A clinic that fits people with above-elbow amputations and a bone implant wants a left prosthetic arm: cuff, powered elbow, forearm and powered five-finger hand, worked by two muscle electrodes. Its technicians fit and adjust each arm themselves. They expect 60 a year.

**Given interfaces**
- The implant ends in a plain round post, 25 mm in diameter, at least 35 mm proud of the skin.
- The electrodes are 27 x 18 x 10 mm. They sit front and back, about 140 mm above the post's end, on limbs up to 95 mm across.
- The clinic's chargers are for two-cell packs, so the supply is 7.4 V.

**What the arm must do**
- Lift 5 kg, carried at the root of the fingers, in short lifts, and hold it without drawing current.
- Bend from within 20° of straight to at least 130°. With the hand empty, a full bend takes less than a second.
- Close the hand in about a second. Give a three-finger pinch of 10 N, a power grip and a key grip.
- Never twist the implant harder than a limit set for each patient, between 5 and 10 N m. After an overload it must work again at once.
- Go on and off the post with one hand. The hand must come off without tools, but not by accident.
- Run for a day between charges.

**Size and mass**
- 2.2 kg at most, complete.
- Elbow axis no more than 60 mm below the post's end, to match the sound arm.
- 460 mm at most from elbow axis to fingertip, 95 mm across the elbow for a sleeve, and 90 mm across the palm for a glove.

Use is everyday and dry, with sweat at the cuff.

We are a small medical-device maker with our own machining and assembly. Our suppliers cover castings, forgings, composites, moulding, printing, sheet metal, springs, gears, heat treatment, coatings and electronics.

The designer's answer:

**What 5 kg does to an arm on a bone implant**

The load hangs at the root of the fingers, about 310 mm from the elbow axis, so it asks 5 x 9.81 x 0.31 = 15.2 N m. A forearm of about 0.57 kg at 120 mm and a hand of 0.56 kg at 290 mm add 2.3 N m. The elbow must lift 17.5 N m with the forearm level, and then hold it with the current off.

The same load held out sideways twists the implant with 15 N m, above any limit the clinic sets. A release about the implant's axis is therefore part of the arm's structure.

**An elbow that fits in a ball**

I could lay the motor along the forearm and turn the drive through bevels. That takes the battery's place and puts mass further out. I put everything on the hinge axis instead, inside a 69 mm ball. A planetary gearhead for 100:1 needs at least two stages, and their play adds up: 1° at the elbow is 5 mm at the hand. A size 14 strain wave set does it in one stage.

The motor is a frameless 38 mm brushless one, 0.1 N m rated and 0.3 peak. At 70% efficiency the joint gets 7 N m rated and 21 peak. The reducer allows 36 N m repeatedly. A power-off brake of 0.7 N m on the rotor holds 70 N m at the joint. It costs current only while the elbow moves.

A spring balancer takes part of the arm's own weight. If it pulled straight on a cord round the ball, it would lift hardest with the arm nearly straight, where the weight has least leverage. So a cord from the ball turns a drum, and the spring pulls on an eccentric lobe beside it. The lift is 1.65 N m at 90° and under 0.7 at both ends, so it rises and falls with the weight's moment. The motor then sees 17.5 - 1.65 = 15.9 N m. With the upper arm raised, the forearm is level at other bends, and the motor sees up to 17. The spring is shot-peened 1.6 mm music wire.

Two aluminium struts carry the forearm, and a bridge ties them together. The nylon shell slides over the struts and carries the wrist, so the hand's load passes through it. At the ends of the struts that is 11 N m. Even on the 1.4 mm of wall left under the rubber pad it gives only 11,000 / (π x 37² x 1.4) = 1.8 MPa, against about 45 for sintered PA12. The shell has a hollow in the crook that takes the clamp's cam when the elbow is fully bent. Lugs on the output cap stop the drive strut at 15° and 135°.

**Letting the implant go before it is hurt**

A shear pin would protect the implant once and leave the wearer with a loose arm. A friction joint slips and carries on, and it also lets the wearer turn the forearm by hand. Two acetal washers of 52 x 30.4 mm grip the upper-arm ring. Under a disc spring at 850 N, with friction of 0.2, they slip at 2 x 0.2 x 850 x 0.0206 = 7 N m. One screw, reached with a key through the clamp's bore, sets it from 4 to 13 N m.

The spring alone shouldn't hold the arm on. Eight hardened pins in the ring reach under the turntable's rim with 0.1 mm of play and catch it when bending lifts it.

Plain clamp screws would need a tool and two hands. A cam lever closes a slit housing on the post. To hold 13 N m on a 25 mm post with friction of 0.2, the cross bolt must pull about 1 kN. The cam goes 10° past centre, so it stays shut.

The electrodes ride on two close-wound spring rods, drawn in by an elastic strap.

**Motors in the fingers**

The palm must hold the thumb's swing drive and a controller, so it has little room for five more gearmotors. A 10 mm gearmotor goes into each digit's first segment. It drives a worm through mitre gears, and the worm walks round a fixed bronze wheel of 25 teeth. With the 64:1 gearhead that is 1,600:1. At 20% overall efficiency, 3.1 mN m becomes about 0.98 N m, and 30,000 rpm becomes 113°/s.

The worm's lead angle is 4.9°, so it holds without current as long as friction stays above about 0.08. In MoS2 grease that margin is thin, and holding is to be tested. A spur train would be more efficient, but would need a brake in every finger. A tendon bends each finger's outer joint, and a spring opens it. The thumb's outer joint is pinned stiff.

At the thumb's pad, 85 mm out, 0.98 N m gives 11.5 N. A finger must drive its tendon too, so when nearly straight it gives 0.98 / (0.089 + 1.09 x 0.042) = 7 N, and two fingers match the thumb. The thumb swings through 95° on its own gearmotor, whose gear slips at 0.5 N m when the thumb is knocked.

A powered wrist would add length and mass where they cost the elbow most. The wrist turns by hand on two 6805 bearings, with sprung balls in 18 flutes. To free the hand, the wearer turns it thumb down and presses a sunk button. Neither action does it alone.

**Making sixty**

Moulds for the large covers don't pay at this number, so shells, covers, forks and tips are sintered in PA12. Most highly stressed pieces are milled or turned, chiefly from 7075-T6, with 6061-T6 for others such as the bridge and motor housing. The digit barrels are titanium, which needs no coating against sweat. Worms and their shafts are hardened 420 stainless. Mitre teeth taper to their apex, so a hob can't cut them, and these gears are metal injection moulded. Motors, reducer, brake, bearings, electrodes and wrist connector are bought.

**Leads, assembly and service**

The electrode lead winds as a flat clock spring in the upper-arm joint. It allows 490°, and the joint's stops leave 334°. All leads cross the elbow through its hollow trunnion, with a slack loop under the hinge cap. A coaxial plug passes four wires at the wrist.

Output, reducer and drive strut go onto the frame first, on degreased faces, then motor and brake. Class 12.9 screws clamp hub and case, and the ball covers and friction pack follow. The bridge, balancer, battery and board form a second unit between the struts, and the shell slides over it. The shell can later slide 90 mm forward to bare the battery and board. Four skirt screws free the adapter for work on the friction pack.

**Verdicts**

- **5 kg lift and hold:** the drive meets it on paper, 21 N m against 17 at worst, at about 15 A under an 18 A trip. The 70% efficiency is to be tested, and so is how many such lifts the winding takes before its thermistor lowers the limit. The shell's seats on the struts and its bond to the wrist ring are to be tested under that load. At rated torque it is about 2 kg.
- **Elbow range:** the stops allow 15 to 135°, and the hollow clears the cam with the clamp's ears 23° off the forearm's plane. Turned far aside, the ears meet the hollow's rim earlier, so whether 130° is reached there is to be tested. The bending joint asked for at the end lifts the clamp by up to 10.5 mm, and its cam would then strike the hollow at about 140°, so the upper stop stands 5° short of that.
- **Full bend under a second:** 120° at 260°/s is 0.5 s before acceleration. To be tested.
- **Hand:** 90° at 113°/s is 0.8 s plus starting up, met on paper. The 11.5 N pinch rests on the assumed efficiency and is to be tested. The thumb's 95° of swing and 85° of bend are meant for the power and key grips, which are to be tried on real objects.
- **Twist limit:** between its stops the joint slips at a setting from 4 to 13 N m, which covers the range asked. The washers' friction of 0.2 is assumed, and bending that loads the keeper pins adds more; both are to be tested. At the two stops the target is missed: nothing slips there but the clamp on the post. Before any arm goes to a patient, a slip ring must replace the wound electrode lead, so that the stops can go and the joint slips all the way round. With the elbow deeply bent, the clamp's ears could still catch on the hollow's rim and block the slip; that they pass it at every turn up to the 135° stop is to be tested. Its room around the screw's key has to be worked out, and its noise in the electrode signals tested. The price of the slip is that 5 kg held out sideways turns the arm.
- **Post and electrodes:** the sleeve is bored 25.1 mm, and clamp and ring take 30.5 of the post's 35 mm, met. The electrodes sit 139 mm above its end, met. The cuff opens to about 100 mm at the electrodes; how the rods lie round the end of a wide limb is to be tried. How two signals choose between elbow and hand has still to be worked out.
- **Sweat at the cuff:** the clamp is anodised and the rods are stainless. The sleeve is free-cutting 303, which pits more easily; it is to be tested in sweat, and made of 316L if it pits.
- **One-handed fitting, hand release:** one lever, and no tools for the hand. To be tried with wearers.
- **A day's charge:** 7.4 V and 2,000 mAh. To be tested.
- **Mass:** 1.85 kg estimated, 0.35 kg under the limit, out of which the slip ring and the bending joint must still come. Met on paper, to be weighed.
- **Size:** post's end to elbow 49.5 mm, or up to 60 with the bending joint, elbow to fingertip about 410, 83 across the hinge caps, about 80 across the palm. All met.

One weak spot I can't accept: nothing releases in bending, so a fall on the hand reaches the implant. Before any arm goes to a patient, a joint that gives way in bending and resets must go between clamp and adapter, within the 60 - 49.5 = 10.5 mm still free there; whether it fits, with a way through for the friction screw's key, is to be shown. It must hold a full lift in every pose and yield below what implant and bone can bear, a figure still to be worked out with the implant's maker. Neither the slip ring nor the bending joint is in the model yet: it still has the wound electrode lead with its stops.

I accept two others. Only the glove seals. The wrist coupling is our own, so other makers' hands don't fit. Two more stay open. Ordinary stainless screws in the reducer's hub would slip well below the brake's torque, so the service instructions must demand class 12.9. A heavy load far out on one finger overloads its bronze teeth: what they bear has to be worked out before release, and the wheel strengthened if daily use exceeds it.

design.py (build123d, millimetres) builds the pieces and their assembly, and ends with product, the parts list, where each made piece names the folder of its shop programs. Its other words: bodies: what moves as one, the first standing still; joins: how the copies of a body hold; joints: a tree, each at 0 in the pose drawn; stops: copies that meet at the end of a range; couples: gears, screws, belts and cables; followers: pushed along until they touch; springs: their two ends; cables: drawn only; order: each copy with the way it comes from, and how far; show: about six seconds of the product at work; stands: false if it is held, hung or bolted down; mounted: what a wall, door or bench holds; slings: cloth or cord fast to two bodies; in_place: wound, tied or threaded where it sits; carries: the load of its use; yearly: how many are made in a year; spec: the ratings, loads, sizes and flows of such a product; turn: leaves its place by turning; aside: pushed off its place meanwhile; drives: what moves each axis; tools: tool points with their payload; unit: two parts of one bought reducer or screw. Part 1 of 5:

FILE: design.py
"""Left transhumeral myoelectric prosthesis for a bone implant: cuff, lever clamp, powered elbow, wrist and five-digit hand."""
import math
from bisect import bisect
from collections import namedtuple
from functools import cache
from itertools import accumulate

from build123d import *


X, Y, Z, NX, NY, NZ = (1, 0, 0), (0, 1, 0), (0, 0, 1), (-1, 0, 0), (0, -1, 0), (0, 0, -1)
# A hole. fit: "ream" or "tap"; sink: countersink diameter; head: counterbore (diameter, depth).
Bore = namedtuple("Bore", "at along d depth fit blind sink head pitch", defaults=(None, False, 0, None, None))
# A turned section from z = start: outer and inner are steps (diameter, up to z).
Round = namedtuple("Round", "start outer inner chamfer", defaults=((), 0.3))
Gear = namedtuple("Gear", "module teeth width backlash")
PITCH = {1.6: 0.35, 2: 0.4, 2.5: 0.45, 3: 0.5, 4: 0.7, 5: 0.8}  # ISO 261 coarse
PRESSURE_ANGLE, DRILL_POINT, BOND_GAP = 20, 118, 0.05
TIGHT, LOOSE = 0.02, 0.02  # reamed seats of a pressed and of a bonded pin
PRINTED_SMALL = 0.05  # holes for pins, which are then drilled to size


def polar(r, angle, centre=(0, 0)):
    return centre[0] + r * math.cos(math.radians(angle)), centre[1] + r * math.sin(math.radians(angle))


def bolt_circle(d, count, first=0):
    return [polar(d / 2, first + 360 * k / count) for k in range(count)]


ELBOW_HEIGHT, FOREARM, WRIST_DROP = 55, 220, 11
ELBOW_BEND, ELBOW_RANGE = 97, (15, 135)
HUMERAL_TURN, CLAMP_TURN, WRIST_TURN = 22, -45, 20
KNUCKLES = {"index": (104.5, -29.5, 9), "middle": (106.5, -10.5, 9), "ring": (99.5, 8, 9), "little": (93, 25.5, 5.5)}
KNUCKLE_OPEN, KNUCKLE_TRAVEL, MIDDLE_OPEN, TENDON_RATIO = 25, 90, 10, 1.09
SWING_AXIS, SWING_TRAVEL, THUMB_TRAVEL = (-16, -10), 95, 85  # far enough to shut on the side of the index finger
THUMB_PIVOT, THUMB_LEAN = (45, 19), 15
FINGER_POSE = (3, 3, 0.5, 1)
SWING_POSE, THUMB_POSE = 40, 25

# ---- Digit drive, about the knuckle: x along the barrel, z to the back of the finger
WORM_PLAY, TOOTH_GAIN = 0.05, 0.3  # the bronze teeth are thicker by the gain, and the steel thread as much thinner
WHEEL = Gear(0.6, 25, 4, WORM_PLAY - TOOTH_GAIN)
WORM_D, WORM_LENGTH, WORM_ROOT_FLAT = 7, 7, 0.4 + TOOTH_GAIN
WORM_X = -(WHEEL.module * WHEEL.teeth + WORM_D) / 2
WORM_LEAD = math.pi * WHEEL.module
LEAD_ANGLE = math.degrees(math.atan(WHEEL.module / WORM_D))
WORM_ROOT_D = WORM_D - 2.5 * WHEEL.module
SPINDLE_D, SHAFT_D, SHAFT_FLAT = 3, 3, 1.1
WORM_FLAT, SHAFT_FOOT_D = 1.25, 2.4  # the shaft slides into the worm as far as the end of this flat, which drives it
WORM = Round(-WORM_LENGTH / 2, [(WORM_D + 2 * WHEEL.module, WORM_LENGTH / 2)], [(2 * WORM_FLAT, WORM_LENGTH / 2)], 0.1)
WORM_BLUNT = 1.1  # takes the feather edges off the ends of the thread
WHEEL_BLANK = Round(-WHEEL.width / 2, [(WHEEL.module * (WHEEL.teeth + 3), WHEEL.width / 2)], [(SPINDLE_D + LOOSE, WHEEL.width / 2)], 0.2)
THROAT_D, THROAT_R = WHEEL.module * (WHEEL.teeth + 2), 3  # the rim is hollow and wraps the worm
MESH = 180 - KNUCKLE_OPEN  # where the worm of the open finger meets the wheel
WHEEL_SECTOR, WHEEL_HEEL_R, HUB_R = (41, 184, 246), 6.6, 2.9
WHEEL_PIN, TENDON_EYE = (5, 205), (5.4, 58)  # radius, angle
WHEEL_HOLES = [Bore((*polar(WHEEL_PIN[0], WHEEL_PIN[1] - MESH), WHEEL.width / 2), NZ, 2 + LOOSE, WHEEL.width, "ream"),
               *(Bore((*polar(TENDON_EYE[0], TENDON_EYE[1] - MESH), s * WHEEL.width / 2), (0, 0, -s), 1, WHEEL.width / 2, sink=1.6) for s in (1, -1))]
BEVEL, BEVEL_R, BEVEL_MOUNT, BEVEL_HEIGHT = Gear(0.5, 14, 1.5, 0.1), 3.75, 5.3, 3
MOTOR_Z, MOTOR_D, MOTOR_NOSE = 11.5, 10, (8, 0.5, 2.5)  # nose thread M8 x 0.5, and its length
MOTOR_LENGTH, SHORT_MOTOR_LENGTH, MOTOR_SHAFT = 34, 25, 15.2
LIMB, LIMB_FRONT, BRACKET_BACK = (4.05, 6.05), -7.8, -15
BRACKET_HALF, BRACKET_SLOT, LUG_R, PLATE = 6, 4.3, 3, (4, 6.5)
WELL_CORNER, LUG_NECK, HEEL_X = 1.3, 15, (-6.2, -2.5)  # the heels lie flat on the knuckle block when the digit is open
HEEL_DROP, CHEEK_TOP = 3.4, 10  # the cheeks tie the motor plate to the steady
STEADY_X, STEADY_Z = (-5.15, -3.15), (8, 15)  # third limb: carries the motor's shaft just behind its bevel gear
BUSH = Round(-0.5, [(5.4, 0), (4.22, 2)], [(3.07, 2)], 0.15)
FOOT_BUSH = BUSH._replace(inner=[(SHAFT_FOOT_D + 0.07, 2)])
WORM_SHAFT = Round(-6, [(SHAFT_FOOT_D, 0.3 - WORM_LENGTH / 2), (SHAFT_D, MOTOR_Z - BEVEL_MOUNT + BEVEL_HEIGHT)], chamfer=0.2)
BEVEL_PHASE = 180 / BEVEL.teeth
SHELL_HALF, SHELL_BACK, SHELL_CROWN, SHELL_EDGE, SHELL_WALL, SHELL_PIP = 7.3, -16.5, 13.5, 7, 1, (-4, 1)
CORNER = 1.6  # inside corners left by a 3 mm end mill

# ---- Finger housing
PHALANX, SHORT_PHALANX = 49.5, 40.5
COLLAR_R, COLLAR_END, BARREL_R, NOSE_R, FLANGE_FOOT = 7.7, 10, 6.4, 5.6, 1.4
MOTOR_BORE, BORE_SHORT = 10.1, 7  # the bore ends this far before the middle joint
CHANNEL_D, CHANNEL_DROP = 8, 1.75  # one way under the motor for the tendon, one beside it for the leads
CLIP_WIRE, CLIP_R, CLIP_ARC, CLIP_BEND, CLIP_LEG, CLIP_GROOVE = 0.8, 6.8, 56, 1.2, 5.5, (6.2, 2)
CLIP_FEET = [polar(CLIP_BEND, 90 + s * (CLIP_ARC / 2 + 90), polar(CLIP_R, 90 + s * CLIP_ARC / 2, (0, MOTOR_Z))) for s in (1, -1)]
FLANGE_SCREWS = [(-4.5, 3.4), (4.5, 3.4)]
CROWN_SCREW = (0, MOTOR_Z + 6.3)  # draws the back of the collar to the bracket, from inside the gear case
CROWN_HOLE = Bore((PLATE[0], *CROWN_SCREW), X, 1.7, PLATE[1] - PLATE[0], head=(3.2, 1.6))
TENDON_Z = MOTOR_Z - 5.4
TENDON_WAY, LEAD_WAY = Bore((PLATE[1], 0, TENDON_Z - 0.2), NX, 2.4, 2.5), Bore((PLATE[1], MOTOR_Z - TENDON_Z, MOTOR_Z), NX, 1.8, 2.5)  # both bushed
BRACKET_HOLES = {
    "plate": [Bore((PLATE[1], 0, MOTOR_Z), NX, MOTOR_NOSE[0], 3, "tap", pitch=MOTOR_NOSE[1]), Bore((STEADY_X[1], 0, MOTOR_Z), NX, 4.2, 2, "ream"), TENDON_WAY, LEAD_WAY,
              *(Bore((PLATE[1], *p), NX, 1.6, 3.1, "tap", True) for p in FLANGE_SCREWS), *(Bore((PLATE[1], *p), NX, CLIP_WIRE + BOND_GAP, 2.5) for p in CLIP_FEET)],
    "crown": [CROWN_HOLE],
    "limbs": [Bore((WORM_X, 0, -LIMB[1]), Z, 4.2, 2 * LIMB[1], "ream")],
    "lugs": [Bore((0, BRACKET_HALF, 0), NY, SPINDLE_D + 0.03, 2 * BRACKET_HALF, "ream"), Bore((SHELL_PIP[0], BRACKET_HALF, SHELL_PIP[1]), NY, 2.5, 2 * BRACKET_HALF)]}
# About the middle joint:
TONGUE_HALF, TONGUE_BACK, PIVOT_D = 4, -6.2, 4
TONGUE_RELIEF = [(TONGUE_BACK, -10), (TONGUE_BACK, -2.2, CORNER), (-2.7, -2.2, CORNER), (-1.4, -3, 1), (1.7, -3, 1), (3.2, -1, CORNER), (8, -1), (8, -10)]  # room for the tendon's pin
SPRING_SLOT, SPRING_PIN = (1.4, 3.2, 3.4), polar(4.9, 15)  # slot: floor, width, top
ROLLER_AT, ROLLER_BOSS, ROLLER_SLOT = (-8, -7.1), (-10.4, 3.5, -8.6), (2.1, -5.15)  # boss: back, half width, foot; slot: half width, floor
ROLLER = Round(-1.9, [(2.6, 1.9)], [(1.1, 1.9)], 0.1)

# ---- Middle phalanx and tips, about the middle joint
FORK_ROWS = [(-6, -7, 7, -7, 7, 6), (2, -7, 7, -7, 7, 5), (7, -6.7, 6.7, -6.2, 6.6, 3.4), (11.5, -6.1, 6.1, -5.6, 6.2, 2.8)]
EAR_R, FORK_GAP, FORK_END = 5.2, TONGUE_HALF + 0.2, 11.5
FORK_SIDE = [(-1, 5.1), (8, 7.2), (13, 7.2), (13, -7), (8, -7), (6.7, -3.9, 0.6), (1, -5.1)]
TANG = (24, 3, -4, 4.2)  # end, half width, bottom, top
TIP_PINS, TIP_PIN_D = [(15.5, -1.3), (21, -1.3)], 3
TENDON_PIN, SPRING_HOOK, FORK_PIN_D = polar(4.8, -22), (22, 2.6), 2.5  # a solid pin, for 300 N in the tendon
TENDON_D = 0.6  # each of the two strands of its loop
LOCK_PIN_D, LOCK_PINS = 1.5, [(3.8, 40), (3.8, -40)]  # radius, angle: they hold the outer joint of the thumb stiff
FINGERTIP_ROWS = [(FORK_END, -6.1, 6.1, -5.6, 6.2, 2.8), (18, -5.6, 5.6, -5.5, 5.9, 2.8), (26, -5.2, 5.2, -5.4, 5.5, 2.6), (31, -5.5, 5.5, -6, 5.2, 2.4),
                  (34.5, -4.9, 4.9, -7.2, 2.6, 2.4), (38, -4.9, 4.9, -8.2, 1.2, 2.5), (48, -4.8, 4.8, -10, -2, 2.6)]
THUMB_TIP_ROWS = [(FORK_END, -6.1, 6.1, -5.6, 6.2, 2.8), (20, -6, 6, -5.6, 6, 2.8), (30, -5.7, 5.7, -5.4, 5.2, 2.6), (35, -5.5, 5.5, -5.2, 3.4, 2.6), (44, -5.2, 5.2, -4.6, 2.6, 2.6)]
FINGERNAIL, THUMBNAIL = [(37.5, 3), (38, -0.2, 0.8), (51, -4.8), (51, 3)], [(33, 7), (34.5, 2.6, 1), (46, 1.6), (46, 7)]
TIP_PAD, FINGER_PAD_AT, THUMB_PAD_AT = (10, 6.5, 1), (41, -7.9, 11), (37, -4.2, -4)  # length, width, thickness; x, z, slope
TIP_CREASES, CREASE, TIP_DIMPLE = (33, 35.4), (0.6, 0.35), (29, 6.1, 1.4)  # places; width, depth; x, z, radius
SPRING_WAY_D = 3.1  # relief in the tip for the spring, which rises as the finger curls
RETURN_SPRING = dict(wire=0.3, outer=2.7, active_coils=36, free_length=14.5, initial_tension=0.5, ends="hooks")  # close-wound; its free length is taken inside the loops

# ---- Knuckle block, about the knuckle: x along the hand
BLOCK_HALF, BLOCK_TOP, BLOCK_FOOT, BLOCK_SEAT, BLOCK_EDGE = 6.5, -HEEL_DROP, -10.5, -22, 3.5
BLOCK_NOSE = [(-10, BLOCK_FOOT, 6), (-2.9, -7.6, 1.5), (-1.5, BLOCK_TOP)]
CHEEK_HALF, WHEEL_SLOT_END = 4.2, -10.5
WHEEL_SLOT = WHEEL.width + 0.12  # the widest wheel goes into the narrowest slot
CHEEK = [(-8, BLOCK_TOP), BLOCK_NOSE[-1], (0, 0), (-0.3, 2.85), (-5.6, 2.4, 3)]
PEG, PEG_TOP = (7.5, 9, 6.4), -1.4  # length, width, height
BLOCK_HEEL, POST_ROOF = [(-14, BLOCK_TOP, 6), (-20, PEG_TOP, 3), (BLOCK_SEAT, PEG_TOP)], (5, 2)  # the block rises to its peg; the roof over the socket: length, top
POST_LENGTH, DIGIT_SCREW_X, PINCH_SCREW = 9, -26.3, (-6.8, -5.9)
NOSE_HOLES = [Bore((0, CHEEK_HALF, 0), NY, SPINDLE_D + LOOSE, 2 * CHEEK_HALF, "ream"),
              Bore((polar(*WHEEL_PIN)[0], CHEEK_HALF, polar(*WHEEL_PIN)[1]), NY, 2, 2 * CHEEK_HALF, "ream"),
              Bore((PINCH_SCREW[0], BLOCK_HALF, PINCH_SCREW[1]), NY, 1.8, BLOCK_HALF - 2, head=(3.3, 2)),
              Bore((PINCH_SCREW[0], -BLOCK_HALF, PINCH_SCREW[1]), Y, 1.6, BLOCK_HALF - 2, "tap")]
PEG_HOLE = Bore((DIGIT_SCREW_X, 0, PEG_TOP - PEG[2]), Z, 3, PEG[2], "tap")

# ---- Thumb swing: x along the hand, z from the swing axis toward the thumb
CRADLE_X, CRADLE_HALF, CRADLE_FLOOR, CRADLE_R = (19, 25, 62, 66), 7.6, -1.5, 6
SWING_THREAD, SWING_SPANNER = (4, PITCH[4], CRADLE_X[1], CRADLE_X[0] + 1.1), 8
THUMB_SCREW_X, THUMB_DOWEL_Y = 57.7, 4.3
GUARD = [(30, 3, 3), (41, -6, 2), (56, -6, 2), (54, 8, 8), (48.5, 22, 4), (32, 22, 4)]
GUARD_THICK, GUARD_SCREWS, GUARD_EYE = 2, [(44, -3.6), (51, -3.6)], 4.8
GUARD_EYES = [(36.5, 17), (44, 17), (38, 9), (45.5, 10.5), (47.5, 3.5)]
CRADLE_HOLES = [Bore((CRADLE_X[0], 0, 0), X, SWING_THREAD[0], 7.6, "tap", True), Bore((CRADLE_X[3], 0, 0), NX, 3 - TIGHT, 4, "ream"),
                Bore((THUMB_SCREW_X, 0, -CRADLE_R), Z, 3.4, 4.5, head=(5.9, 1.8)), Bore((THUMB_SCREW_X, THUMB_DOWEL_Y, -CRADLE_R), Z, 2 + LOOSE, 4.5, "ream"),
                *(Bore((x, -CRADLE_HALF, z), Y, 2, 5, "tap", True) for x, z in GUARD_SCREWS)]
THUMB_FOOT_HOLES = [Bore((THUMB_SCREW_X, 0, CRADLE_FLOOR), Z, 3, 6, "tap", True), Bore((THUMB_SCREW_X, THUMB_DOWEL_Y, CRADLE_FLOOR), Z, 2.05, 3.5, None, True)]
SWING_GEAR, SWING_PINION, GEAR_X = Gear(0.5, 46, 3, 0.05), Gear(0.5, 24, 3, 0.05), 16
SWING_LINE = 20  # of the gear centres
SWING_MOTOR = polar(SWING_GEAR.module * (SWING_GEAR.teeth + SWING_PINION.teeth) / 2, SWING_LINE, SWING_AXIS)
SWING_MOTOR_SHAFT, SWING_SEAT, SWING_SHOULDER_D = 7, (7.1, 3), 6  # the bearings 683 are bonded in their seats, against shoulders that face each other
GEAR_SEAT_D = 7.03  # the bearing beside the gear has a closer seat
SWING_GEAR_BLANK, SWING_PINION_BLANK = (Round(0, [(g.module * (g.teeth + 2), g.width)], [(d, g.width)], 0.2) for g, d in ((SWING_GEAR, 6), (SWING_PINION, 2 * SHAFT_FLAT)))
CLUTCH_SPRING = (12.5, 6.2, 0.5, 0.6)  # DIN 2093 B 12.5: outside, bore, thickness, fitted height; the gear slips at 0.5 N m
SWING_SHAFT = Round(11, [(3.005, 14), (4.2, 14.3), (9, GEAR_X - CLUTCH_SPRING[3]), (5.95, CRADLE_X[0]), (3.1, CRADLE_X[0] + 1.6), (SWING_THREAD[0], CRADLE_X[1])], chamfer=0.15)
HOOD_R, HOOD_WALL, HOOD_END, HOOD_ARC, HOOD_EYE = 14, 1.4, 24, (148, 312), 10.2
HOOD_SCREW, HOOD_LUG = polar(16.4, 298, SWING_AXIS), 2.8

# ---- Hand: x from the end of the forearm, y toward the little finger, z to the back
PLATE_X, WRIST_PLATE_R, WRIST_PLATE_TOP, WRIST_PILOT = (8, 14), 22.3, 20.5, 26
WRIST_SCREWS = [polar(17.2, a) for a in (45, 135, 315)]
PLATE_DOWELS = [(WRIST_SCREWS[0][0], -6), (WRIST_SCREWS[1][0], 8)]  # they set the centre distance of the swing gears
WRIST_WIRE_Z, NOTCH_SCREW_X = 8, 11.5
WRIST_PLATE_HOLES = [*(Bore((PLATE_X[1], *p), NX, 3.4, 6) for p in WRIST_SCREWS), Bore((PLATE_X[1], 0, WRIST_WIRE_Z), NX, 7, 7), *(Bore((PLATE_X[1], *p), NX, 2 + LOOSE, 7, "ream") for p in PLATE_DOWELS),
                     Bore((PLATE_X[1], *SWING_AXIS), NX, SWING_SHOULDER_D, 6), Bore((PLATE_X[1], *HOOD_SCREW), NX, 2, 6, "tap"),
                     Bore((NOTCH_SCREW_X, 0, WRIST_PLATE_TOP), NZ, 2.5, 5.5, "tap", True)]
DECK_Z, LUG_HALF, LUG_END = (5.5, 9.5), 3.6, 20.5
MOTOR_WALL = (20, 23, -5.4, 15.8, -10.5)  # x, y and foot
SADDLE, SADDLE_NOTCH = (39, 45, -3, 11, -17.5), (6, -9.3, 1.7)
THUMB_POST = (66.5, 70, 5.5)  # x, and half width
BOARD_X, BOARD_HALF, BOARD_Z, BOARD_THICK = (24, 70), 21, 12, 1.2
BOARD_SCREWS = [(27.5, -14), (27.5, 14), (66.5, 0)]
BOARD_RESTS, BOARD_REST_D = [(67.5, 18.8), (67.5, -18.8), (43.5, -15)], 4  # they back the board where the motors plug in
COVER_SCREWS, COVER_BOSS_Z = [(78.5, -25, 26), (71, 23, 25)], 17  # x, y and the seat of the head
COVER_BOSS_R, DECK_WINDOW = 2.4, (50, 60, -15, -3)
PALM_SCREW = (42, 0, -19.5)
SWITCH_AT, SWITCH_TILT, SWITCH_BODY = (25, 20, -18.3), 207, (4.6, 11, 4)
# x, y from and to, z from and to, fullness of the back and of the palm
HAND_ROWS = [(8, -27, 27, -25, 24.5, 2.4, 2.4), (16, -29, 30, -25, 25, 2.4, 2.4), (30, -32, 34, -23.5, 25.5, 2.7, 2.4), (45, -34.5, 37, -20.5, 26, 3, 2.6),
             (60, -37, 39, -13.5, 27, 3.1, 4), (75, -39, 40, -12, 28, 3.2, 6), (90, -39, 41, -12, 30, 3.5, 8), (122, -39, 36, -12, 30, 4, 8)]
HAND_MID, COVER_WALL, HUMP_R, HUMP_REACH, VALLEY_DEPTH = -1, 1.5, 9.4, 22, 6
HUMP_BLEND = (56, 98)
COVER_FRONT = [(19.5, 26), (8.5, 5, 20), (5.5, -10.5, 5), (-12, -14), (-12, -20), (50, -20), (50, 26)]  # cut away ahead of each knuckle
THUMB_RIM, PALM_EDGE, PALM_TONGUES = 1.5, -3.2, (8.5, 4)  # the tongues reach forward on either side of the ring finger's post
WRIST_BAND = (16.2, 0.6, 0.5)  # the seam round the palm at the wrist: x, width, depth
COVER_SEAM = [(0, -11), (40, -9), (70, -6.5), (125, -5)]

# ---- Wrist, along the forearm from its end
WRIST_THREAD = (46, 1)
LATCH_Z, LATCH_X, LATCH_HALF, LATCH_CORNER, LATCH_TRAVEL = (-20.6, -17.6), (-18.3, 14.5), 15.5, 12, 1.5  # drops into the groove of the stem
LATCH_MID, STEM_WAY_D, SOCKET_FLOOR = sum(LATCH_Z) / 2, 25.2, -27.3
WRIST_RING = Round(-32, [(18, -29), (50, 0)], [(10.1, SOCKET_FLOOR), (STEM_WAY_D, -17.5), (42, -13.5), (46.4, -11.5), (WRIST_THREAD[0], 0)])  # 50 mm lamination ring
WRIST_INSERT = Round(-17.5, [(41.94, -10.5), (WRIST_THREAD[0], -1.5)], [(36.98, -3.5), (33, -1.5)])
INSERT_HOLES = [Bore((*p, -1.5), NZ, 2, 1.2, None, True) for p in bolt_circle(41, 12)]  # for the pin spanner
WRIST_STEM = Round(-27, [(24.8, -20.7), (22, -17.5), (24.97, -3.5), (28, 2.5), (42, PLATE_X[0])], [(17, -12), (14, 4), (WRIST_PILOT, PLATE_X[0])])  # slides into the bearings
STEM_NOSE = (1.6, 2.8)  # the cone that pushes the latch aside
DETENTS, BALLS, DETENT_BALL, DETENT_Z, FLUTE = 18, 6, 3, -23.2, (27.4, 1.6)  # flutes: circle, radius; greased, the balls hold 1.9 N m
DETENT_ANGLES = [30 + 360 * k / BALLS for k in range(BALLS)]
DETENT_R, DETENT_SEAT, DETENT_PLUG = FLUTE[0] / 2 - FLUTE[1] + DETENT_BALL / 2, 21.8, 3  # radii of the ball's centre and the spring's seat; length of the set screw
DETENT_LIFT = (WRIST_STEM.outer[0][0] + DETENT_BALL) / 2 - DETENT_R
STEM_HOLES = [Bore((*p, 2.5), Z, 3.4, 5.5, head=(6, 3.2)) for p in WRIST_SCREWS]  # the counterbores leave 0.8 to the flange's rim
DETENT_HOLES = [Bore((*polar(25, a), DETENT_Z), (*polar(-1, a), 0), *size) for size in ((4, 4.4, "tap", True), (3.1, 12, None, True), (2.7, 13)) for a in DETENT_ANGLES]  # the narrow end keeps the ball in
BUTTON, BUTTON_X = Round(0, [(2, 11.2), (8, 12.2)], chamfer=0.2), -15.4  # sunk in a dish on the inner side of the forearm
# Two wards in the latch stay in the groove when the button is pressed. They pass the keyways of the stem only with the hand turned thumb down.
WARD_ANGLES, WARD, KEYWAY, RELEASE_TURN = (110, 250), (12.7, 1.4), (13.2, 2.2), 100  # ward and keyway: place, radius
LATCH_WAYS = [Bore((-25, 0, LATCH_MID), X, 2.2, 7), Bore((25, 0, LATCH_MID), NX, 3, 4, "tap", True), Bore((25, 0, LATCH_MID), NX, 2.5, 9.5)]
LATCH_HOLES = [Bore((LATCH_X[0], 0, LATCH_MID), X, BUTTON.outer[0][0] + BOND_GAP, BUTTON_X - LATCH_X[0], None, True)]
DETENT_SPRING = dict(wire=0.6, outer=3, active_coils=7, free_length=8.9, ends="closed")
LATCH_SPRING = dict(wire=0.4, outer=2.3, active_coils=10, free_length=8.6, ends="closed")  # 5 N latched, 10 N pressed

# ---- Forearm, about the elbow: x to the wrist, z to the crook
FOREARM_ROWS = [(0, -41, 41, -37, 27, (3.3, 2), -5), (10, -41, 41, -45, 27, (3.3, 2), -7), (24, -41, 41, -49.5, 27, (3.1, 2), -9), (48, -41, 41, -52.5, 27, (2.4, 2), -11),
                (70, -40.5, 40.5, -53.5, 27.5, (2.1, 2), -12), (95, -39, 39, -53, 24.5, (1.9, 2), -13), (125, -36.5, 36.5, -51, 21.5, (1.9, 2), -14), (160, -32.5, 32.5, -46, 19.5, 2, -13),
                (190, -29.5, 29.5, -42.5, 18, 2, -12), (FOREARM, -27.5, 27.5, -38.5, 16.5, 2, -WRIST_DROP)]
FOREARM_WALL, PAD_THICK, HEEL_END = 2.8, 1.4, 26
PAD_SEAM = [(-2, -18), (20, -26.5), (48, -30), (96, -33.5), (135, -40), (156, -51)]
HOLLOW_ROWS = [(-4, -37, 37, -30, 60, (4, 3), 5), (22, -37, 37, -28, 60, (4, 2.4), 8), (36, -36, 36, -21.5, 60, (4, 2.2), 17), (55, -32, 32, -11.5, 60, (4, 2.5), 24),
               (67, -28, 28, -7.5, 60, (4, 3), 27), (79, -21.5, 21.5, 0, 60, (4, 3), 30), (87, -14.5, 14.5, 18, 60, (4, 3), 34), (96, -5, 5, 36.5, 60, (4, 2.2), 45)]  # takes the clamp's cam at full bend
HOLLOW_BARBS, NOSE_BARB, HOLLOW_BARB_R = [(36, 35.7, 3.1), (56, 31.4, 8.7), (72, 25.9, 13.2)], (90.2, 0, 20.7), 1.4  # snap under the rim of the shell
HOLLOW_WALL, HOLLOW_BACK, HOLLOW_SINK = 1.4, 30, 0.7
SHELL_RIM = [(14, 10.7), (26, 9.1), (36, 10), (46, 11.3), (62, 14.5), (74, 19.5)]  # beside the hollow the wall ends in a land of 0.8
HOLLOW_FOOT = (57.2, 60.2, -8, 8)  # stands in the corner of the battery tray, so that the cover can neither sink nor slide back
CAP_R, CAP_TAIL, CAP_HALF, CAP_Y, CAP_ROOM = 13.5, 15.5, 10.5, (37.3, 41.5), (12.3, 39)
CAP_PEGS, CAP_PEG_R, CAP_PEG_D, PEG_HOLE_D = (90, 150, 210, 270), 12.5, (1.2, 1.6), 2.4  # tip and root
CAP_BARB = [(0.1, 0, 0.45), (1.2, 0.8, 0.6), (2, 0, 0.55)]  # height, offset and radius: it slopes both ways
PRY_NOTCH = (4, 1.2)
STRUT_Y, STRUT_HUB, STRUT_END, STRUT_Z = (29, 34), 14.5, 104, (-22, -9.5)
STRUT_BELLY = -25
STRUT = [(-7, -12.7), (16, STRUT_BELLY, 10), (54, STRUT_BELLY, 4), (58, STRUT_Z[0], 4), (STRUT_END, STRUT_Z[0], 3), (STRUT_END, STRUT_Z[1], 3), (24.5, STRUT_Z[1], 4), (11.8, 8.4)]
STOP_FACES, STOP_ARC, STOP_LUG_Y = (-100, -20), 18, (28.3, 33.5)  # two radial faces of the drive strut meet lugs on the output cap, straight and fully bent
DRIVE_STRUT = [(0, 0), (*polar(22, STOP_FACES[0]), 1), *STRUT[1:-2], (STRUT_Z[1] / math.tan(math.radians(STOP_FACES[1])), STRUT_Z[1], 10)]
RAIL_X, RAIL_PLAY = (62, 108), 0.3  # the rails pass the prongs of the bridge with this play
BRIDGE_X, BRIDGE_FOOT, BRIDGE_SCREW = (40, 54), -42, (43.3, -18.2)
PRONG_END, PRONG_THICK, PRONG_Z, PRONG_SCREW = 83, 4.7, (-27, -15), (79, -18)  # a prong of the bridge runs along each strut, so that the strut's two screws stand far apart
BRIDGE = [(STRUT_Y[0], PRONG_Z[0]), (STRUT_Y[0], PRONG_Z[1]), (22, PRONG_Z[1], 1), (14.5, -21.5, 5), (-14.5, -21.5, 5), (-22, PRONG_Z[1], 1), (-STRUT_Y[0], PRONG_Z[1]), (-STRUT_Y[0], PRONG_Z[0]),
          (-17, BRIDGE_FOOT, 2), (17, BRIDGE_FOOT, 2)]
SHELL_SCREWS, SHELL_SCREW_Z = [(47, -13), (47, 13)], -46  # reached through the pad
TRAY_SCREWS, ARM_SCREWS = [(-20, -29), (20, -29)], [(-12, -26), (12, -26)]
TRAY_FLANGE, ARM_FLANGE, ARM_HALF, ARM_TOP, ARM_SLOT = 3, 2, 4, -23, (2, -30.2)  # slot: half width, top
TUBE_Z, TUBE_X, TUBE_D, TUBE_WALL = -30.5, (95, 188), 18, 0.75  # balancer
CORD_WAY_D, CORD_WAY_Z = 12, -31.5
BRIDGE_HOLES = [Bore((BRIDGE_X[0], 0, CORD_WAY_Z), X, CORD_WAY_D, 14), *(Bore((BRIDGE_X[0], *p), X, 3, 14, "tap") for p in TRAY_SCREWS + ARM_SCREWS),
                *(Bore((x, s * STRUT_Y[0], z), (0, -s, 0), 3, depth, "tap", blind) for (x, z), depth, blind in ((BRIDGE_SCREW, 6, True), (PRONG_SCREW, PRONG_THICK, False)) for s in (1, -1)),
                *(Bore((*p, BRIDGE_FOOT), Z, 3, 7, "tap", True) for p in SHELL_SCREWS)]
PULLEY, CORD_D = Round(-1.8, [(8, -0.8), (6, 0.8), (8, 1.8)], [(3.1, 1.8)], 0.1), 1
PULLEYS = [(12.5, -37.3), (33, CORD_WAY_Z - 3.5)]
# The cord from the ball turns a drum, and the spring pulls a second cord on an eccentric lobe beside it. The lift so rises and falls with the forearm's moment:
# 0.47, 0.7, 1.27, 1.65, 1.05 and 0.66 N m at 15, 40, 60, 90, 120 and 135 degrees.
DRUM_AT, DRUM_R, DRUM_HALF, DRUM_PIN_D = (77, -24), 15, 3.6, 2
DRUM_BORE = Bore((0, 0, DRUM_HALF), NZ, DRUM_PIN_D + 0.2, 2 * DRUM_HALF)
LOBE_R, LOBE_THROW, LOBE_DEAD = 7.5, 5.1, 20  # the lobe's arm is shortest at this bend of the elbow
CORD_TRACK, KNOT_ANGLE, KNOT_D, KNOT_DEPTH = (1.4, 1.6), 225, 3.5, 7  # track: offset, width
KEEL_HALF, KEEL_FOOT, TUBE_SEAT = 8, -40, 10
DRUM_PIN_HOLE = Bore((DRUM_AT[0], KEEL_HALF, DRUM_AT[1]), NY, DRUM_PIN_D + BOND_GAP - PRINTED_SMALL, 2 * KEEL_HALF)
PISTON_THICK = 3
PISTON = Round(-5, [(12.4, 0), (16.3, PISTON_THICK)], [(3.2, PISTON_THICK)], 0.5)
NUT_POCKET = Bore((0, 0, PISTON_THICK), NZ, 10.2, PISTON_THICK)  # takes the nut and a 5.5 mm socket
STUD_HALF, STUD_OUT = 12, 8  # the nut on the cord's stud sets the preload, 4 mm either way
BALANCER_SPRING, BALANCER_SHORTEST, BALANCER_STROKE = dict(wire=1.6, outer=15.9, active_coils=19.5, free_length=113, ends="closed"), 43, 40  # shot-peened music wire, greased in its tube
BATTERY, BATTERY_X, TRAY_Z = (70, 35, 17), 98, (-22, -20)
CUSHION = (60, 24, 5.5)  # squeezed to 4 between battery and board
ELBOW_BOARD, ELBOW_BOARD_Z = (82, 46, 1.6), 1
ELBOW_BOARD_SCREWS = [(s * 38, t * 14) for s in (-1, 1) for t in (-1, 1)]
PORT_AT, PORT_D = (132, -36.2, -14), 12  # charging port and main switch

# ---- Elbow drive, along the hinge from the middle of the ball
REDUCER_RATIO, REDUCER_D, SPLINE_Z, CUP_END = 100, 50, (-4, 2), 19.5  # size 14 strain wave set
CASE_SCREWS, HUB_SCREWS, BRAKE_SCREWS = bolt_circle(44, 8, 22.5), bolt_circle(17, 6), bolt_circle(22, 3, 30)
FRAME_Y, FRAME_R = (-5.5, 11), 27
OUTPUT_CAP = Round(10, [(49.96, 20), (41, STOP_LUG_Y[1])], [(38, 17), (36.98, 19.6), (38.4, 20.5), (36.98, 27.5), (33, STOP_LUG_Y[1])])  # with a groove for the ring that retains the bearing
OUTPUT_CAP_HOLES = [Bore((*p, 10), Z, 3, 10, "tap") for p in CASE_SCREWS]
CUP_BORE, HUB_DOWEL_ANGLE, HUB_DOWEL_D, HUB_DOWEL_LENGTH, BEARING_Y = 11, 210, 2.5, 16, (20.5, 27.5)
HUB_DOWEL, DIAMOND = polar(8.5, HUB_DOWEL_ANGLE), (3, 2.49, 0.7, 1.8)  # the dowel's head: length, diameter (g6), land, width; it clocks the flexspline and leaves it free along the radius
OUTPUT_HUB = Round(CUP_END - 2, [(CUP_BORE - 0.02, CUP_END), (28, BEARING_Y[0]), (25.01, STRUT_Y[0]), (7.97, 32)], [(9.4, CUP_END), (8.99, 23.5), (6, 32)], 0.25)  # its spigot centres the flexspline
OUTPUT_HUB_HOLES = [*(Bore((*p, CUP_END), Z, 4.3, 9.5) for p in HUB_SCREWS), Bore((*HUB_DOWEL, CUP_END), Z, HUB_DOWEL_D - TIGHT, 9.5, "ream")]
HUB_SPACER = Round(BEARING_Y[1], [(28, STRUT_Y[0] + 0.02)], [(25.1, STRUT_Y[0] + 0.02)], 0.1)  # a little long, so that the hub screws clamp the inner ring
CUP_HOLES = [*(Bore((*p, CUP_END), NZ, 4, 5) for p in HUB_SCREWS), Bore((*HUB_DOWEL, CUP_END), NZ, HUB_DOWEL_D + LOOSE, 5)]
MOTOR_HOUSING = Round(-19.3, [(11.96, -17.5), (35.96, -16.7), (49.96, SPLINE_Z[0])], [(7, -18.5), (8.99, -14.5), (38, SPLINE_Z[0])])
PHASE_R, PHASE_PITCH, PHASE_CORE = 15.8, 10, 1.3  # holes for the sensor lead and three fine-stranded PTFE wires of 0.6 mm2
MOTOR_HOUSING_HOLES = [*(Bore((*p, -16.7), Z, 3.4, 12.7) for p in CASE_SCREWS), *(Bore((*p, -17.5), Z, 2, 3, "tap") for p in BRAKE_SCREWS), *(Bore((*polar(PHASE_R, k * PHASE_PITCH - 90), -17.5), Z, 2, 3) for k in (-2, -1, 0, 1))]
BRAKE_CAP = Round(-36.3, [(12.01, -STRUT_Y[0]), (14.4, -28.5), (38, -18.2), (50, -16.7)], [(9, -27), (36, -16.7)])
BRAKE_CAP_HOLES = [*(Bore((*p, -16.7), NZ, 3.4, 1.5) for p in CASE_SCREWS), Bore((0, -19, -23.5), Y, 5, 2), Bore((19, 0, -23.5), NX, 5, 2)]
BRAKE_Z = (-24.5, -17.5)
BRAKE_HOLES = [Bore((*p, BRAKE_Z[0]), Z, 2.2, 7, head=(4, 2)) for p in BRAKE_SCREWS]
ROTOR_SHAFT = Round(-24, [(4.005, -14.5), (5.4, -13), (15.96, -6), (18, -5), (10, -3.5), (8.01, SPLINE_Z[1]), (5.4, CUP_END - 0.3), (4.005, 23.5)], chamfer=0.2)  # bearing seats k5
ROTOR_FLATS = [(1.5, -24, -19.5), (3.3, -3.5, SPLINE_Z[1])]  # height, from, to
PEG_PLACES, BARB_SEAT = [polar(CAP_PEG_R - 0.1, a) for a in CAP_PEGS], (3, 1.6)
STRUT_HOLES = {s: [Bore((x, s * STRUT_Y[1], z), (0, -s, 0), 3.4, 5, sink=6.8) for x, z in (BRIDGE_SCREW, PRONG_SCREW)]
               + [Bore((x, s * STRUT_Y[1], z), (0, -s, 0), PEG_HOLE_D, 5) for x, z in PEG_PLACES] for s in (1, -1)}
BARB_SEATS = {s: [Bore((x, s * STRUT_Y[0], z), (0, s, 0), *BARB_SEAT) for x, z in (polar(CAP_PEG_R, a) for a in CAP_PEGS)] for s in (1, -1)}
DRIVE_STRUT_HOLES = [Bore((0, STRUT_Y[1], 0), NY, 8, 5, "ream"), Bore((HUB_DOWEL[0], STRUT_Y[1], -HUB_DOWEL[1]), NY, HUB_DOWEL_D + LOOSE, 5, "ream"),
                     *(Bore((x, STRUT_Y[1], z), NY, 4.3, 5) for x, z in HUB_SCREWS)]
IDLE_BEARING_D = 21  # 6801

# ---- Elbow ball and upper arm: z along the implant from the elbow axis
BALL_R, BALL_WALL, BALL_NECK, BALL_EYE = 34.5, 1.5, (32, 22), 20.8
BALL_SCREW, BALL_SCREW_SEAT, RELEASE_EYE = (7.5, 12), 30.4, (-13, 11)
CORD_GROOVE, CORD_RIB = (1.4, 0.8), 5  # width and depth; the rib under it bears on the frame
ANCHOR_BAR, ANCHOR_ANGLE = (17, 4, 3), 9  # holds the balancer's cord
ANCHOR_SEAT, ANCHOR_SCREW_Y = 32.4, 5.5
TURNTABLE_SCREWS = [(x, y) for x in (-22.5, 22.5) for y in (-2, 7.5)]
FRAME_HOLES = [*(Bore((x, SPLINE_Z[1], z), Y, 3.4, 8) for x, z in CASE_SCREWS), *(Bore((*p, FRAME_R), NZ, 4, 7.5, "tap", True) for p in TURNTABLE_SCREWS),
               *(Bore((s * FRAME_R, *BALL_SCREW), (-s, 0, 0), 3, 5.6, "tap", True) for s in (1, -1))]
WEB_Z, FRICTION_WASHER, JOURNAL_TOP, JOURNAL_FLATS, FLATS_DEPTH = (31, 34), (52, 30.4, 0.5), 35, 28, 0.8  # the flats key the pressure washer
TURNTABLE = Round(FRAME_R, [(59, 30.5), (29.94, JOURNAL_TOP)], chamfer=0.15)
JOURNAL_BUSH = Round(WEB_Z[0], [(31.96, WEB_Z[1])], [(30, WEB_Z[1])], 0.1)
# One disc spring DIN 2093 C 50, 2.85 high when free, is set by one screw, with a key through the clamp. Pressed 0.4, as drawn, it gives 850 N and the arm slips at 7 N m;
# 0.2 gives 4 N m, and at 1.2 the plate bottoms in its well with 1550 N and 13 N m.
FRICTION_SPRING, FRICTION_RESERVE, FRICTION_WELL_D = (50, 25.4, 1.25, 2.45), 0.8, 25.4  # spring: outside, bore, thickness, fitted height
FRICTION_DOWELS, FRICTION_DOWEL_Z, FRICTION_SCREW = [(-8.5, 0), (8.5, 0)], 28.4, (5, 10)  # the plate slides on the dowels, so no torque reaches the screw
SPOUT_AT, SPOUT_D, LEAD_GROOVE = (0, -7.5), 4.5, (7, -12, -4, 1.5)  # groove: width, from, to, depth; they take the electrode lead past screw and frame
TURNTABLE_HOLES = [*(Bore((*p, 30.5), NZ, 4.5, 3.5, sink=9.1) for p in TURNTABLE_SCREWS),
                   *(Bore((*p, WEB_Z[1]), NZ, d, WEB_Z[1] - FRAME_R, fit) for p, d, fit in ((SPOUT_AT, SPOUT_D, None), ((0, 0), FRICTION_SCREW[0], "tap"), *((p, 4 + LOOSE, "ream") for p in FRICTION_DOWELS)))]
ELBOW_RING = Round(17.5, [(70, 23.5), (67.4, WEB_Z[1])], [(65, 22.6), (60, WEB_Z[0]), (32, WEB_Z[1])])  # 70 mm lamination ring
RING_NECK_R = ELBOW_RING.outer[1][0] / 2

# Keeper pins in the ring's neck reach under the turntable's rim. They run clear of it, and catch it when a bending load lifts the ring against the disc spring.
KEEPERS, KEEPER_D, KEEPER_LENGTH, KEEPER_TIP_R, KEEPER_PLAY = 8, 3, 6, 27.6, 0.1
KEEPER_ANGLES, KEEPER_Z = [360 * (k + 0.5) / KEEPERS for k in range(KEEPERS)], FRAME_R - KEEPER_PLAY - KEEPER_D / 2
KEEPER_ROOM = 0.4  # between the pins and the frame, whose corners are cut back for them
FRICTION_Z, FRICTION_THICK, STOP_R, STOP_PIN_D, STOP_LUG = WEB_Z[1] + FRICTION_RESERVE, 4.6, 29, 5, (30, 8)
FRICTION_HUB_D, FRICTION_RIM = 25.1, (50.4, 52.4, 1.6)  # rim: inside, outside, gap; it stiffens the stop lug, and clears the washer at every setting
FRICTION_HOLES = [Bore((0, 0, FRICTION_THICK), NZ, 5.3, FRICTION_THICK, head=(9, 1.2)), Bore((*SPOUT_AT, FRICTION_THICK), NZ, SPOUT_D, FRICTION_THICK),
                  *(Bore((*p, FRICTION_THICK), NZ, 4.1, FRICTION_THICK, "ream") for p in FRICTION_DOWELS)]
ADAPTER_R, ADAPTER_Z, ADAPTER_DOME = 36.5, 17, [(36.5, 32), (35, 38), (30, 42.2), (23, 46.3), (19, 49)]
SKIRT_ANGLES, SKIRT_Z = [270 + 65 * (k - 1.5) for k in range(4)], 28.5  # with these screws out, the adapter lifts off the friction pack
SKIRT_HOLES = [Bore((*polar(ADAPTER_R, a), SKIRT_Z), (*polar(-1, a), 0), 3.2, 3, sink=6.8) for a in SKIRT_ANGLES]
ELBOW_RING_HOLES = [Bore((-STOP_R, 0, WEB_Z[1]), NZ, STOP_PIN_D - TIGHT, 3.6, "ream", True),
                    *(Bore((*polar(RING_NECK_R, a + CLAMP_TURN), SKIRT_Z), (*polar(-1, a + CLAMP_TURN), 0), 3, 4, "tap") for a in SKIRT_ANGLES),
                    *(Bore((*polar(RING_NECK_R, a), KEEPER_Z), (*polar(-1, a), 0), KEEPER_D - TIGHT, 4, "ream") for a in KEEPER_ANGLES)]
DOME_ENDS = ((0, 1), (-2, 1))
ANCHOR_Z, ANCHOR_CIRCLE, ANCHOR_DOWEL_CIRCLE = (40.5, 44), 32, 31
CLAMP_SCREWS, CLAMP_DOWELS = bolt_circle(ANCHOR_CIRCLE, 4, 45), bolt_circle(ANCHOR_DOWEL_CIRCLE, 2, 90)  # the dowels carry the torque of the upper arm
ADAPTER_INSIDE = [(28.5, ANCHOR_Z[0]), (31.7, 39.3), (32.6, WEB_Z[1]), (RING_NECK_R + 0.03, WEB_Z[1]), (RING_NECK_R + 0.03, 24.3), (35.08, 24.3), (35.08, ADAPTER_Z + 0.4), (35.48, ADAPTER_Z)]
KEY_HOLE_D = 6  # for the key of the friction screw
LEAD_R, LEAD_TURN, LEAD_HOLE_D, CUFF_SOCKET_TOP = 26, 190, 7, 46.5
LEAD_HOLE = polar(LEAD_R, LEAD_TURN)
# The flat electrode lead stands on edge between a spool and its liner, as a clock spring that allows 490 degrees.
RIBBON, RIBBON_TURNS, LINER_D, LINER_WALL, LEAD_DUCT = (2.4, 0.2), 4, 24, 0.8, (5.4, 1.3)  # ribbon: width, thickness; duct: width, depth
SPOOL_Z = FRICTION_Z + FRICTION_THICK
SPOOL = Round(0, [(LINER_D, LINER_WALL), (14.4, LINER_WALL + RIBBON[0] + 0.2), (21.8, 2 * LINER_WALL + RIBBON[0] + 0.2)], [(9.2, 2 * LINER_WALL + RIBBON[0] + 0.2)], 0)
CUFF_SOCKET_Z = ANCHOR_Z[0] + LEAD_DUCT[1]

CLAMP_R, CLAMP_FLOOR, CLAMP_TOP, ABUTMENT_D, SLEEVE_D = 18.5, 49.5, 74, 25, 28
BOLT_AT, EAR_HALF, EAR_BLEND, BOSS_R, SLIT, RELIEF_SLIT = (27.5, 59), 9, 4.5, 8.5, 2, 1
SLIT_END, RELIEF_END, RING_SLIT, LEVER_SLOT_END = 12, 4, 0.5, 18
RING_TOP, RING_HOLE_CIRCLE, RING_SCREW_Z = 80, 39, 77
LOCK_HOLE = Bore((BOLT_AT[0] + BOSS_R, -3.2, BOLT_AT[1]), NX, 3, 6.5, "tap")  # keeps the setting of the adjusting screw
ADAPTER_SECTION = [(CLAMP_R + 0.1, ADAPTER_DOME[-1][1]), (CLAMP_R + 0.1, ANCHOR_Z[1]), (LINER_D / 2, ANCHOR_Z[1]), (LINER_D / 2, ANCHOR_Z[0]), *ADAPTER_INSIDE]
ADAPTER_HOLES = [*(Bore((*p, ANCHOR_Z[0]), Z, 3.2, 3.5, sink=6.8) for p in CLAMP_SCREWS), *(Bore((*p, ANCHOR_Z[0]), Z, 3 + LOOSE, 3.5, "ream") for p in CLAMP_DOWELS)]
CLAMP_HOLES = [*(Bore((*p, ANCHOR_Z[1]), Z, 3, 6.5, "tap", True) for p in CLAMP_SCREWS), *(Bore((*p, ANCHOR_Z[1]), Z, 3 + LOOSE, 5.2, "ream", True) for p in CLAMP_DOWELS),
               Bore((0, 0, ANCHOR_Z[1]), Z, KEY_HOLE_D, CLAMP_FLOOR - ANCHOR_Z[1]),
               LOCK_HOLE, Bore((BOLT_AT[0], -EAR_HALF, BOLT_AT[1]), Y, 5.3, 2 * EAR_HALF, head=(9, 3.5))]
SLEEVE = Round(CLAMP_FLOOR, [(SLEEVE_D - 0.04, RING_TOP - 0.8)], [(ABUTMENT_D + 0.1, RING_TOP - 0.8)], 0.45)  # slides on; the cam takes up the play
TOP_RING = Round(CLAMP_TOP, [(51, RING_TOP)], [(SLEEVE_D, RING_TOP - 0.8), (ABUTMENT_D + 1, RING_TOP)])
ROD_ANGLES, RING_SCREW_ANGLES, SPARE_ANGLE = (45, 225), (90, 135, 270, 315), 180
TOP_RING_HOLES = [*(Bore((*polar(RING_HOLE_CIRCLE / 2, a), RING_TOP), NZ, 5.1, 6) for a in ROD_ANGLES),
                  *(Bore((*polar(RING_HOLE_CIRCLE / 2, a), RING_TOP), NZ, 5.8, 6) for a in (*RING_SCREW_ANGLES, SPARE_ANGLE)),
                  *(Bore((*polar(25.5, a), RING_SCREW_Z), (*polar(-1, a), 0), 3, 12, "tap") for a in RING_SCREW_ANGLES + ROD_ANGLES)]
SLEEVE_HOLES = [Bore((*polar(SLEEVE_D / 2, a), RING_SCREW_Z), (*polar(-1, a), 0), 2.1, 2) for a in RING_SCREW_ANGLES + ROD_ANGLES]  # dog points pin the ring here without pressing the sleeve in
CAM_WASHER = Round(0, [(17, 1.5)], [(5.3, 1.5)], 0.1)
CAM_R, CAM_THROW, PAST_CENTRE, LEVER_HALF, LEVER_SLOT = 9.5, 0.8, 10, 7, 6
CAM_AT = (BOLT_AT[0] - polar(CAM_THROW, 90 + PAST_CENTRE)[0], EAR_HALF + CAM_WASHER.outer[0][1] + CAM_R)
LEVER_PIVOT = polar(CAM_THROW, 90 + PAST_CENTRE, CAM_AT)
BARREL_PIN = Round(-LEVER_HALF, [(7.93, LEVER_HALF)])  # with room for its coat
BARREL_PIN_HOLES = [Bore((0, -4, 0), Y, 5, 8, "tap")]
LEVER_BACK = [(21, 26.5), (14, 23.5, 12), (-2, 23, 40), (-22, 20.5, 40), (-43, 22.5)]
LEVER_FACE = [(-43, 19.5), (-22, 17.2, 40), (-7, CLAMP_R, 40), (14, CLAMP_R, 6), (21, 13.5)]
LEVER_SIDE = [(40, -LEVER_HALF), (12, -LEVER_HALF, 60), (-42, -14, 10), (-42, 8, 10), (-4, LEVER_HALF, 60), (40, LEVER_HALF)]

# ---- Cuff
# The rods are close-wound springs: they stand straight off the arm, and each bends out far enough for a limb of 100 mm. The elastic strap presses the electrodes on.
ROD_D, ROD_WIRE, ROD_LENGTH, CUFF_SPREAD, CARRIER_Z, CARRIER_TURN = 5, 1, 110, 25, 167, 10.6
ROD_RIB = 0.3  # depth between two coils
POD_Y, WING_X, WING_HALF, WING_THICK, SLOT_Y = -2.8, (-7, -11.4), 31, 2.5, 24.4
WING_EDGE = [(10, 19, 10), (15, 17.5, 8), (24, 21.5, 8), (WING_HALF, 20, 5)]  # a quarter of the outline, about the middle
CUFF_MID, POD, SOCKET_R = 21.5, (9.5, 26, 38), 5
ELECTRODE, ELECTRODE_FACE = (10, 18, 27), -13.5
CONTACT, CONTACT_PITCH, LEAD_EXIT = (11, 4.5), 8.5, (-4, -7.5)
INSERT_SEAT = Bore((5.8, 0, 4), NX, 4, 5)  # M3 heat-set insert
STRAP_WIDTH, STRAP_THICK = 25, 1.5
STRAP_PATH = [(26.4, -9), (24.3, 8, 12), (14, 21, 6), (0.3, 18.4, 2.5), (-0.5, 28, 6), (20, 49, 11), (13, 66, 9), (-6, 59, 13), (-9, 29.6, 3), (-22.5, 27.1, 4), (-26.5, -4, 21),
              (-14, -21, 6), (-0.3, -18.4, 2.5), (0.5, -28, 6), (-7, -43, 8), (3, -53, 6), (11, -44, 8), (10, -29.4, 2.5), (28.5, -26, 9)]
TAB_PATH = [(26.82, -12.4), STRAP_PATH[1], (18.12, 15.8)]  # hook tape on one end of the strap sets its length


# ======== Features that many pieces share
def rounded_path(points, closed):
    """Lines through (u, v), joined by tangent arcs at each (u, v, radius)."""
    spots, corners = [Vector(*p[:2]) for p in points], []
    for k, p in enumerate(points):
        here = spots[k]
        if len(p) < 3:
            corners.append([here])
            continue
        a, b = (spots[k - 1] - here).normalized(), (spots[(k + 1) % len(spots)] - here).normalized()
        half = math.acos(a.dot(b)) / 2
        corners.append([here + a * (p[2] / math.tan(half)), here + (a + b).normalized() * (p[2] / math.sin(half) - p[2]), here + b * (p[2] / math.tan(half))])
    edges = []
    for k, corner in enumerate(corners):
        if len(corner) == 3:
            edges.append(Edge.make_three_point_arc(*corner))
        if closed or k + 1 < len(corners):
            edges.append(Edge.make_line(corner[-1], corners[(k + 1) % len(corners)][0]))
    return edges


def facing_up(edges):
    face = Face(Wire(edges))
    return face if face.normal_at().Z > 0 else -face


def outline(points):
    return facing_up(rounded_path(points, True))


def side(y):
    """Sketch plane (x, z) at y; it extrudes toward -y."""
    return Plane.XZ.offset(-y)


def across(x):
    """Sketch plane (y, z) at x; it extrudes toward +x."""
    return Plane.YZ.offset(x)


def level(z):
    return Plane.XY.offset(z)


def window(u0, u1, v0, v1, r=0, mode=Mode.ADD):
    add(outline([(u, v, r) if r else (u, v) for u, v in ((u0, v0), (u1, v0), (u1, v1), (u0, v1))]), mode=mode)


def discs(centres, r, mode=Mode.ADD):
    with Locations(*centres):
        Circle(r, mode=mode)


def slab(x0, x1, y0, y1, z0, z1):
    return Solid.make_box(abs(x1 - x0), abs(y1 - y0), abs(z1 - z0), Plane((min(x0, x1), min(y0, y1), min(z0, z1))))


def rod(at, along, d, length):
    return Solid.make_cylinder(d / 2, length, Plane(at, z_dir=along))


def half_section(piece):
    """Corners (r, z) of a turned piece, with its outside edges chamfered."""
    def steps(rows):
        return [(d / 2, z) for (d, end), start in zip(rows, [piece.start, *(z for _, z in rows)]) for z in (start, end)]
    sharp = steps(piece.outer) + steps(piece.inner or [(0, piece.outer[-1][1])])[::-1]
    corners = []
    for k, here in enumerate(sharp):
        a, b = Vector(*sharp[k - 1]) - Vector(*here), Vector(*sharp[(k + 1) % len(sharp)]) - Vector(*here)
        if here[0] and a.cross(b).Z < 0 and min(a.length, b.length) > 3 * piece.chamfer > 0:
            corners += [(here[0] + v.X / v.length * piece.chamfer, here[1] + v.Y / v.length * piece.chamfer) for v in (a, b)]
        else:
            corners.append(here)
    return corners


def turned(piece):
    return Plane.XZ * outline(half_section(piece))


def drilled_size(hole):
    """Diameter and full depth of the drill that starts a hole."""
    if hole.fit == "tap":
        pitch = hole.pitch or PITCH[hole.d]
        return hole.d - pitch, hole.depth + 2 * pitch * hole.blind
    return (round(hole.d - 0.2, 1) if hole.fit == "ream" else hole.d), hole.depth


def drill(holes):
    for hole in holes:
        mouth, (d, depth) = Plane(hole.at, z_dir=hole.along), drilled_size(hole)
        wall = [(hole.d / 2, 0), (hole.d / 2, hole.depth)]
        if hole.sink:
            wall[:1] = [(hole.sink / 2, 0), (hole.d / 2, (hole.sink - hole.d) / 2)]
        if hole.head:
            wall[:1] = [(hole.head[0] / 2, 0), (hole.head[0] / 2, hole.head[1]), (hole.d / 2, hole.head[1])]
        if depth > hole.depth:
            wall += [(d / 2, hole.depth), (d / 2, depth)]
        point = depth + hole.blind * d / 2 / math.tan(math.radians(DRILL_POINT / 2))
        revolve(mouth * (Plane.XZ * outline([(0, 0), *wall, (0, point)])), Axis(hole.at, hole.along), mode=Mode.SUBTRACT)
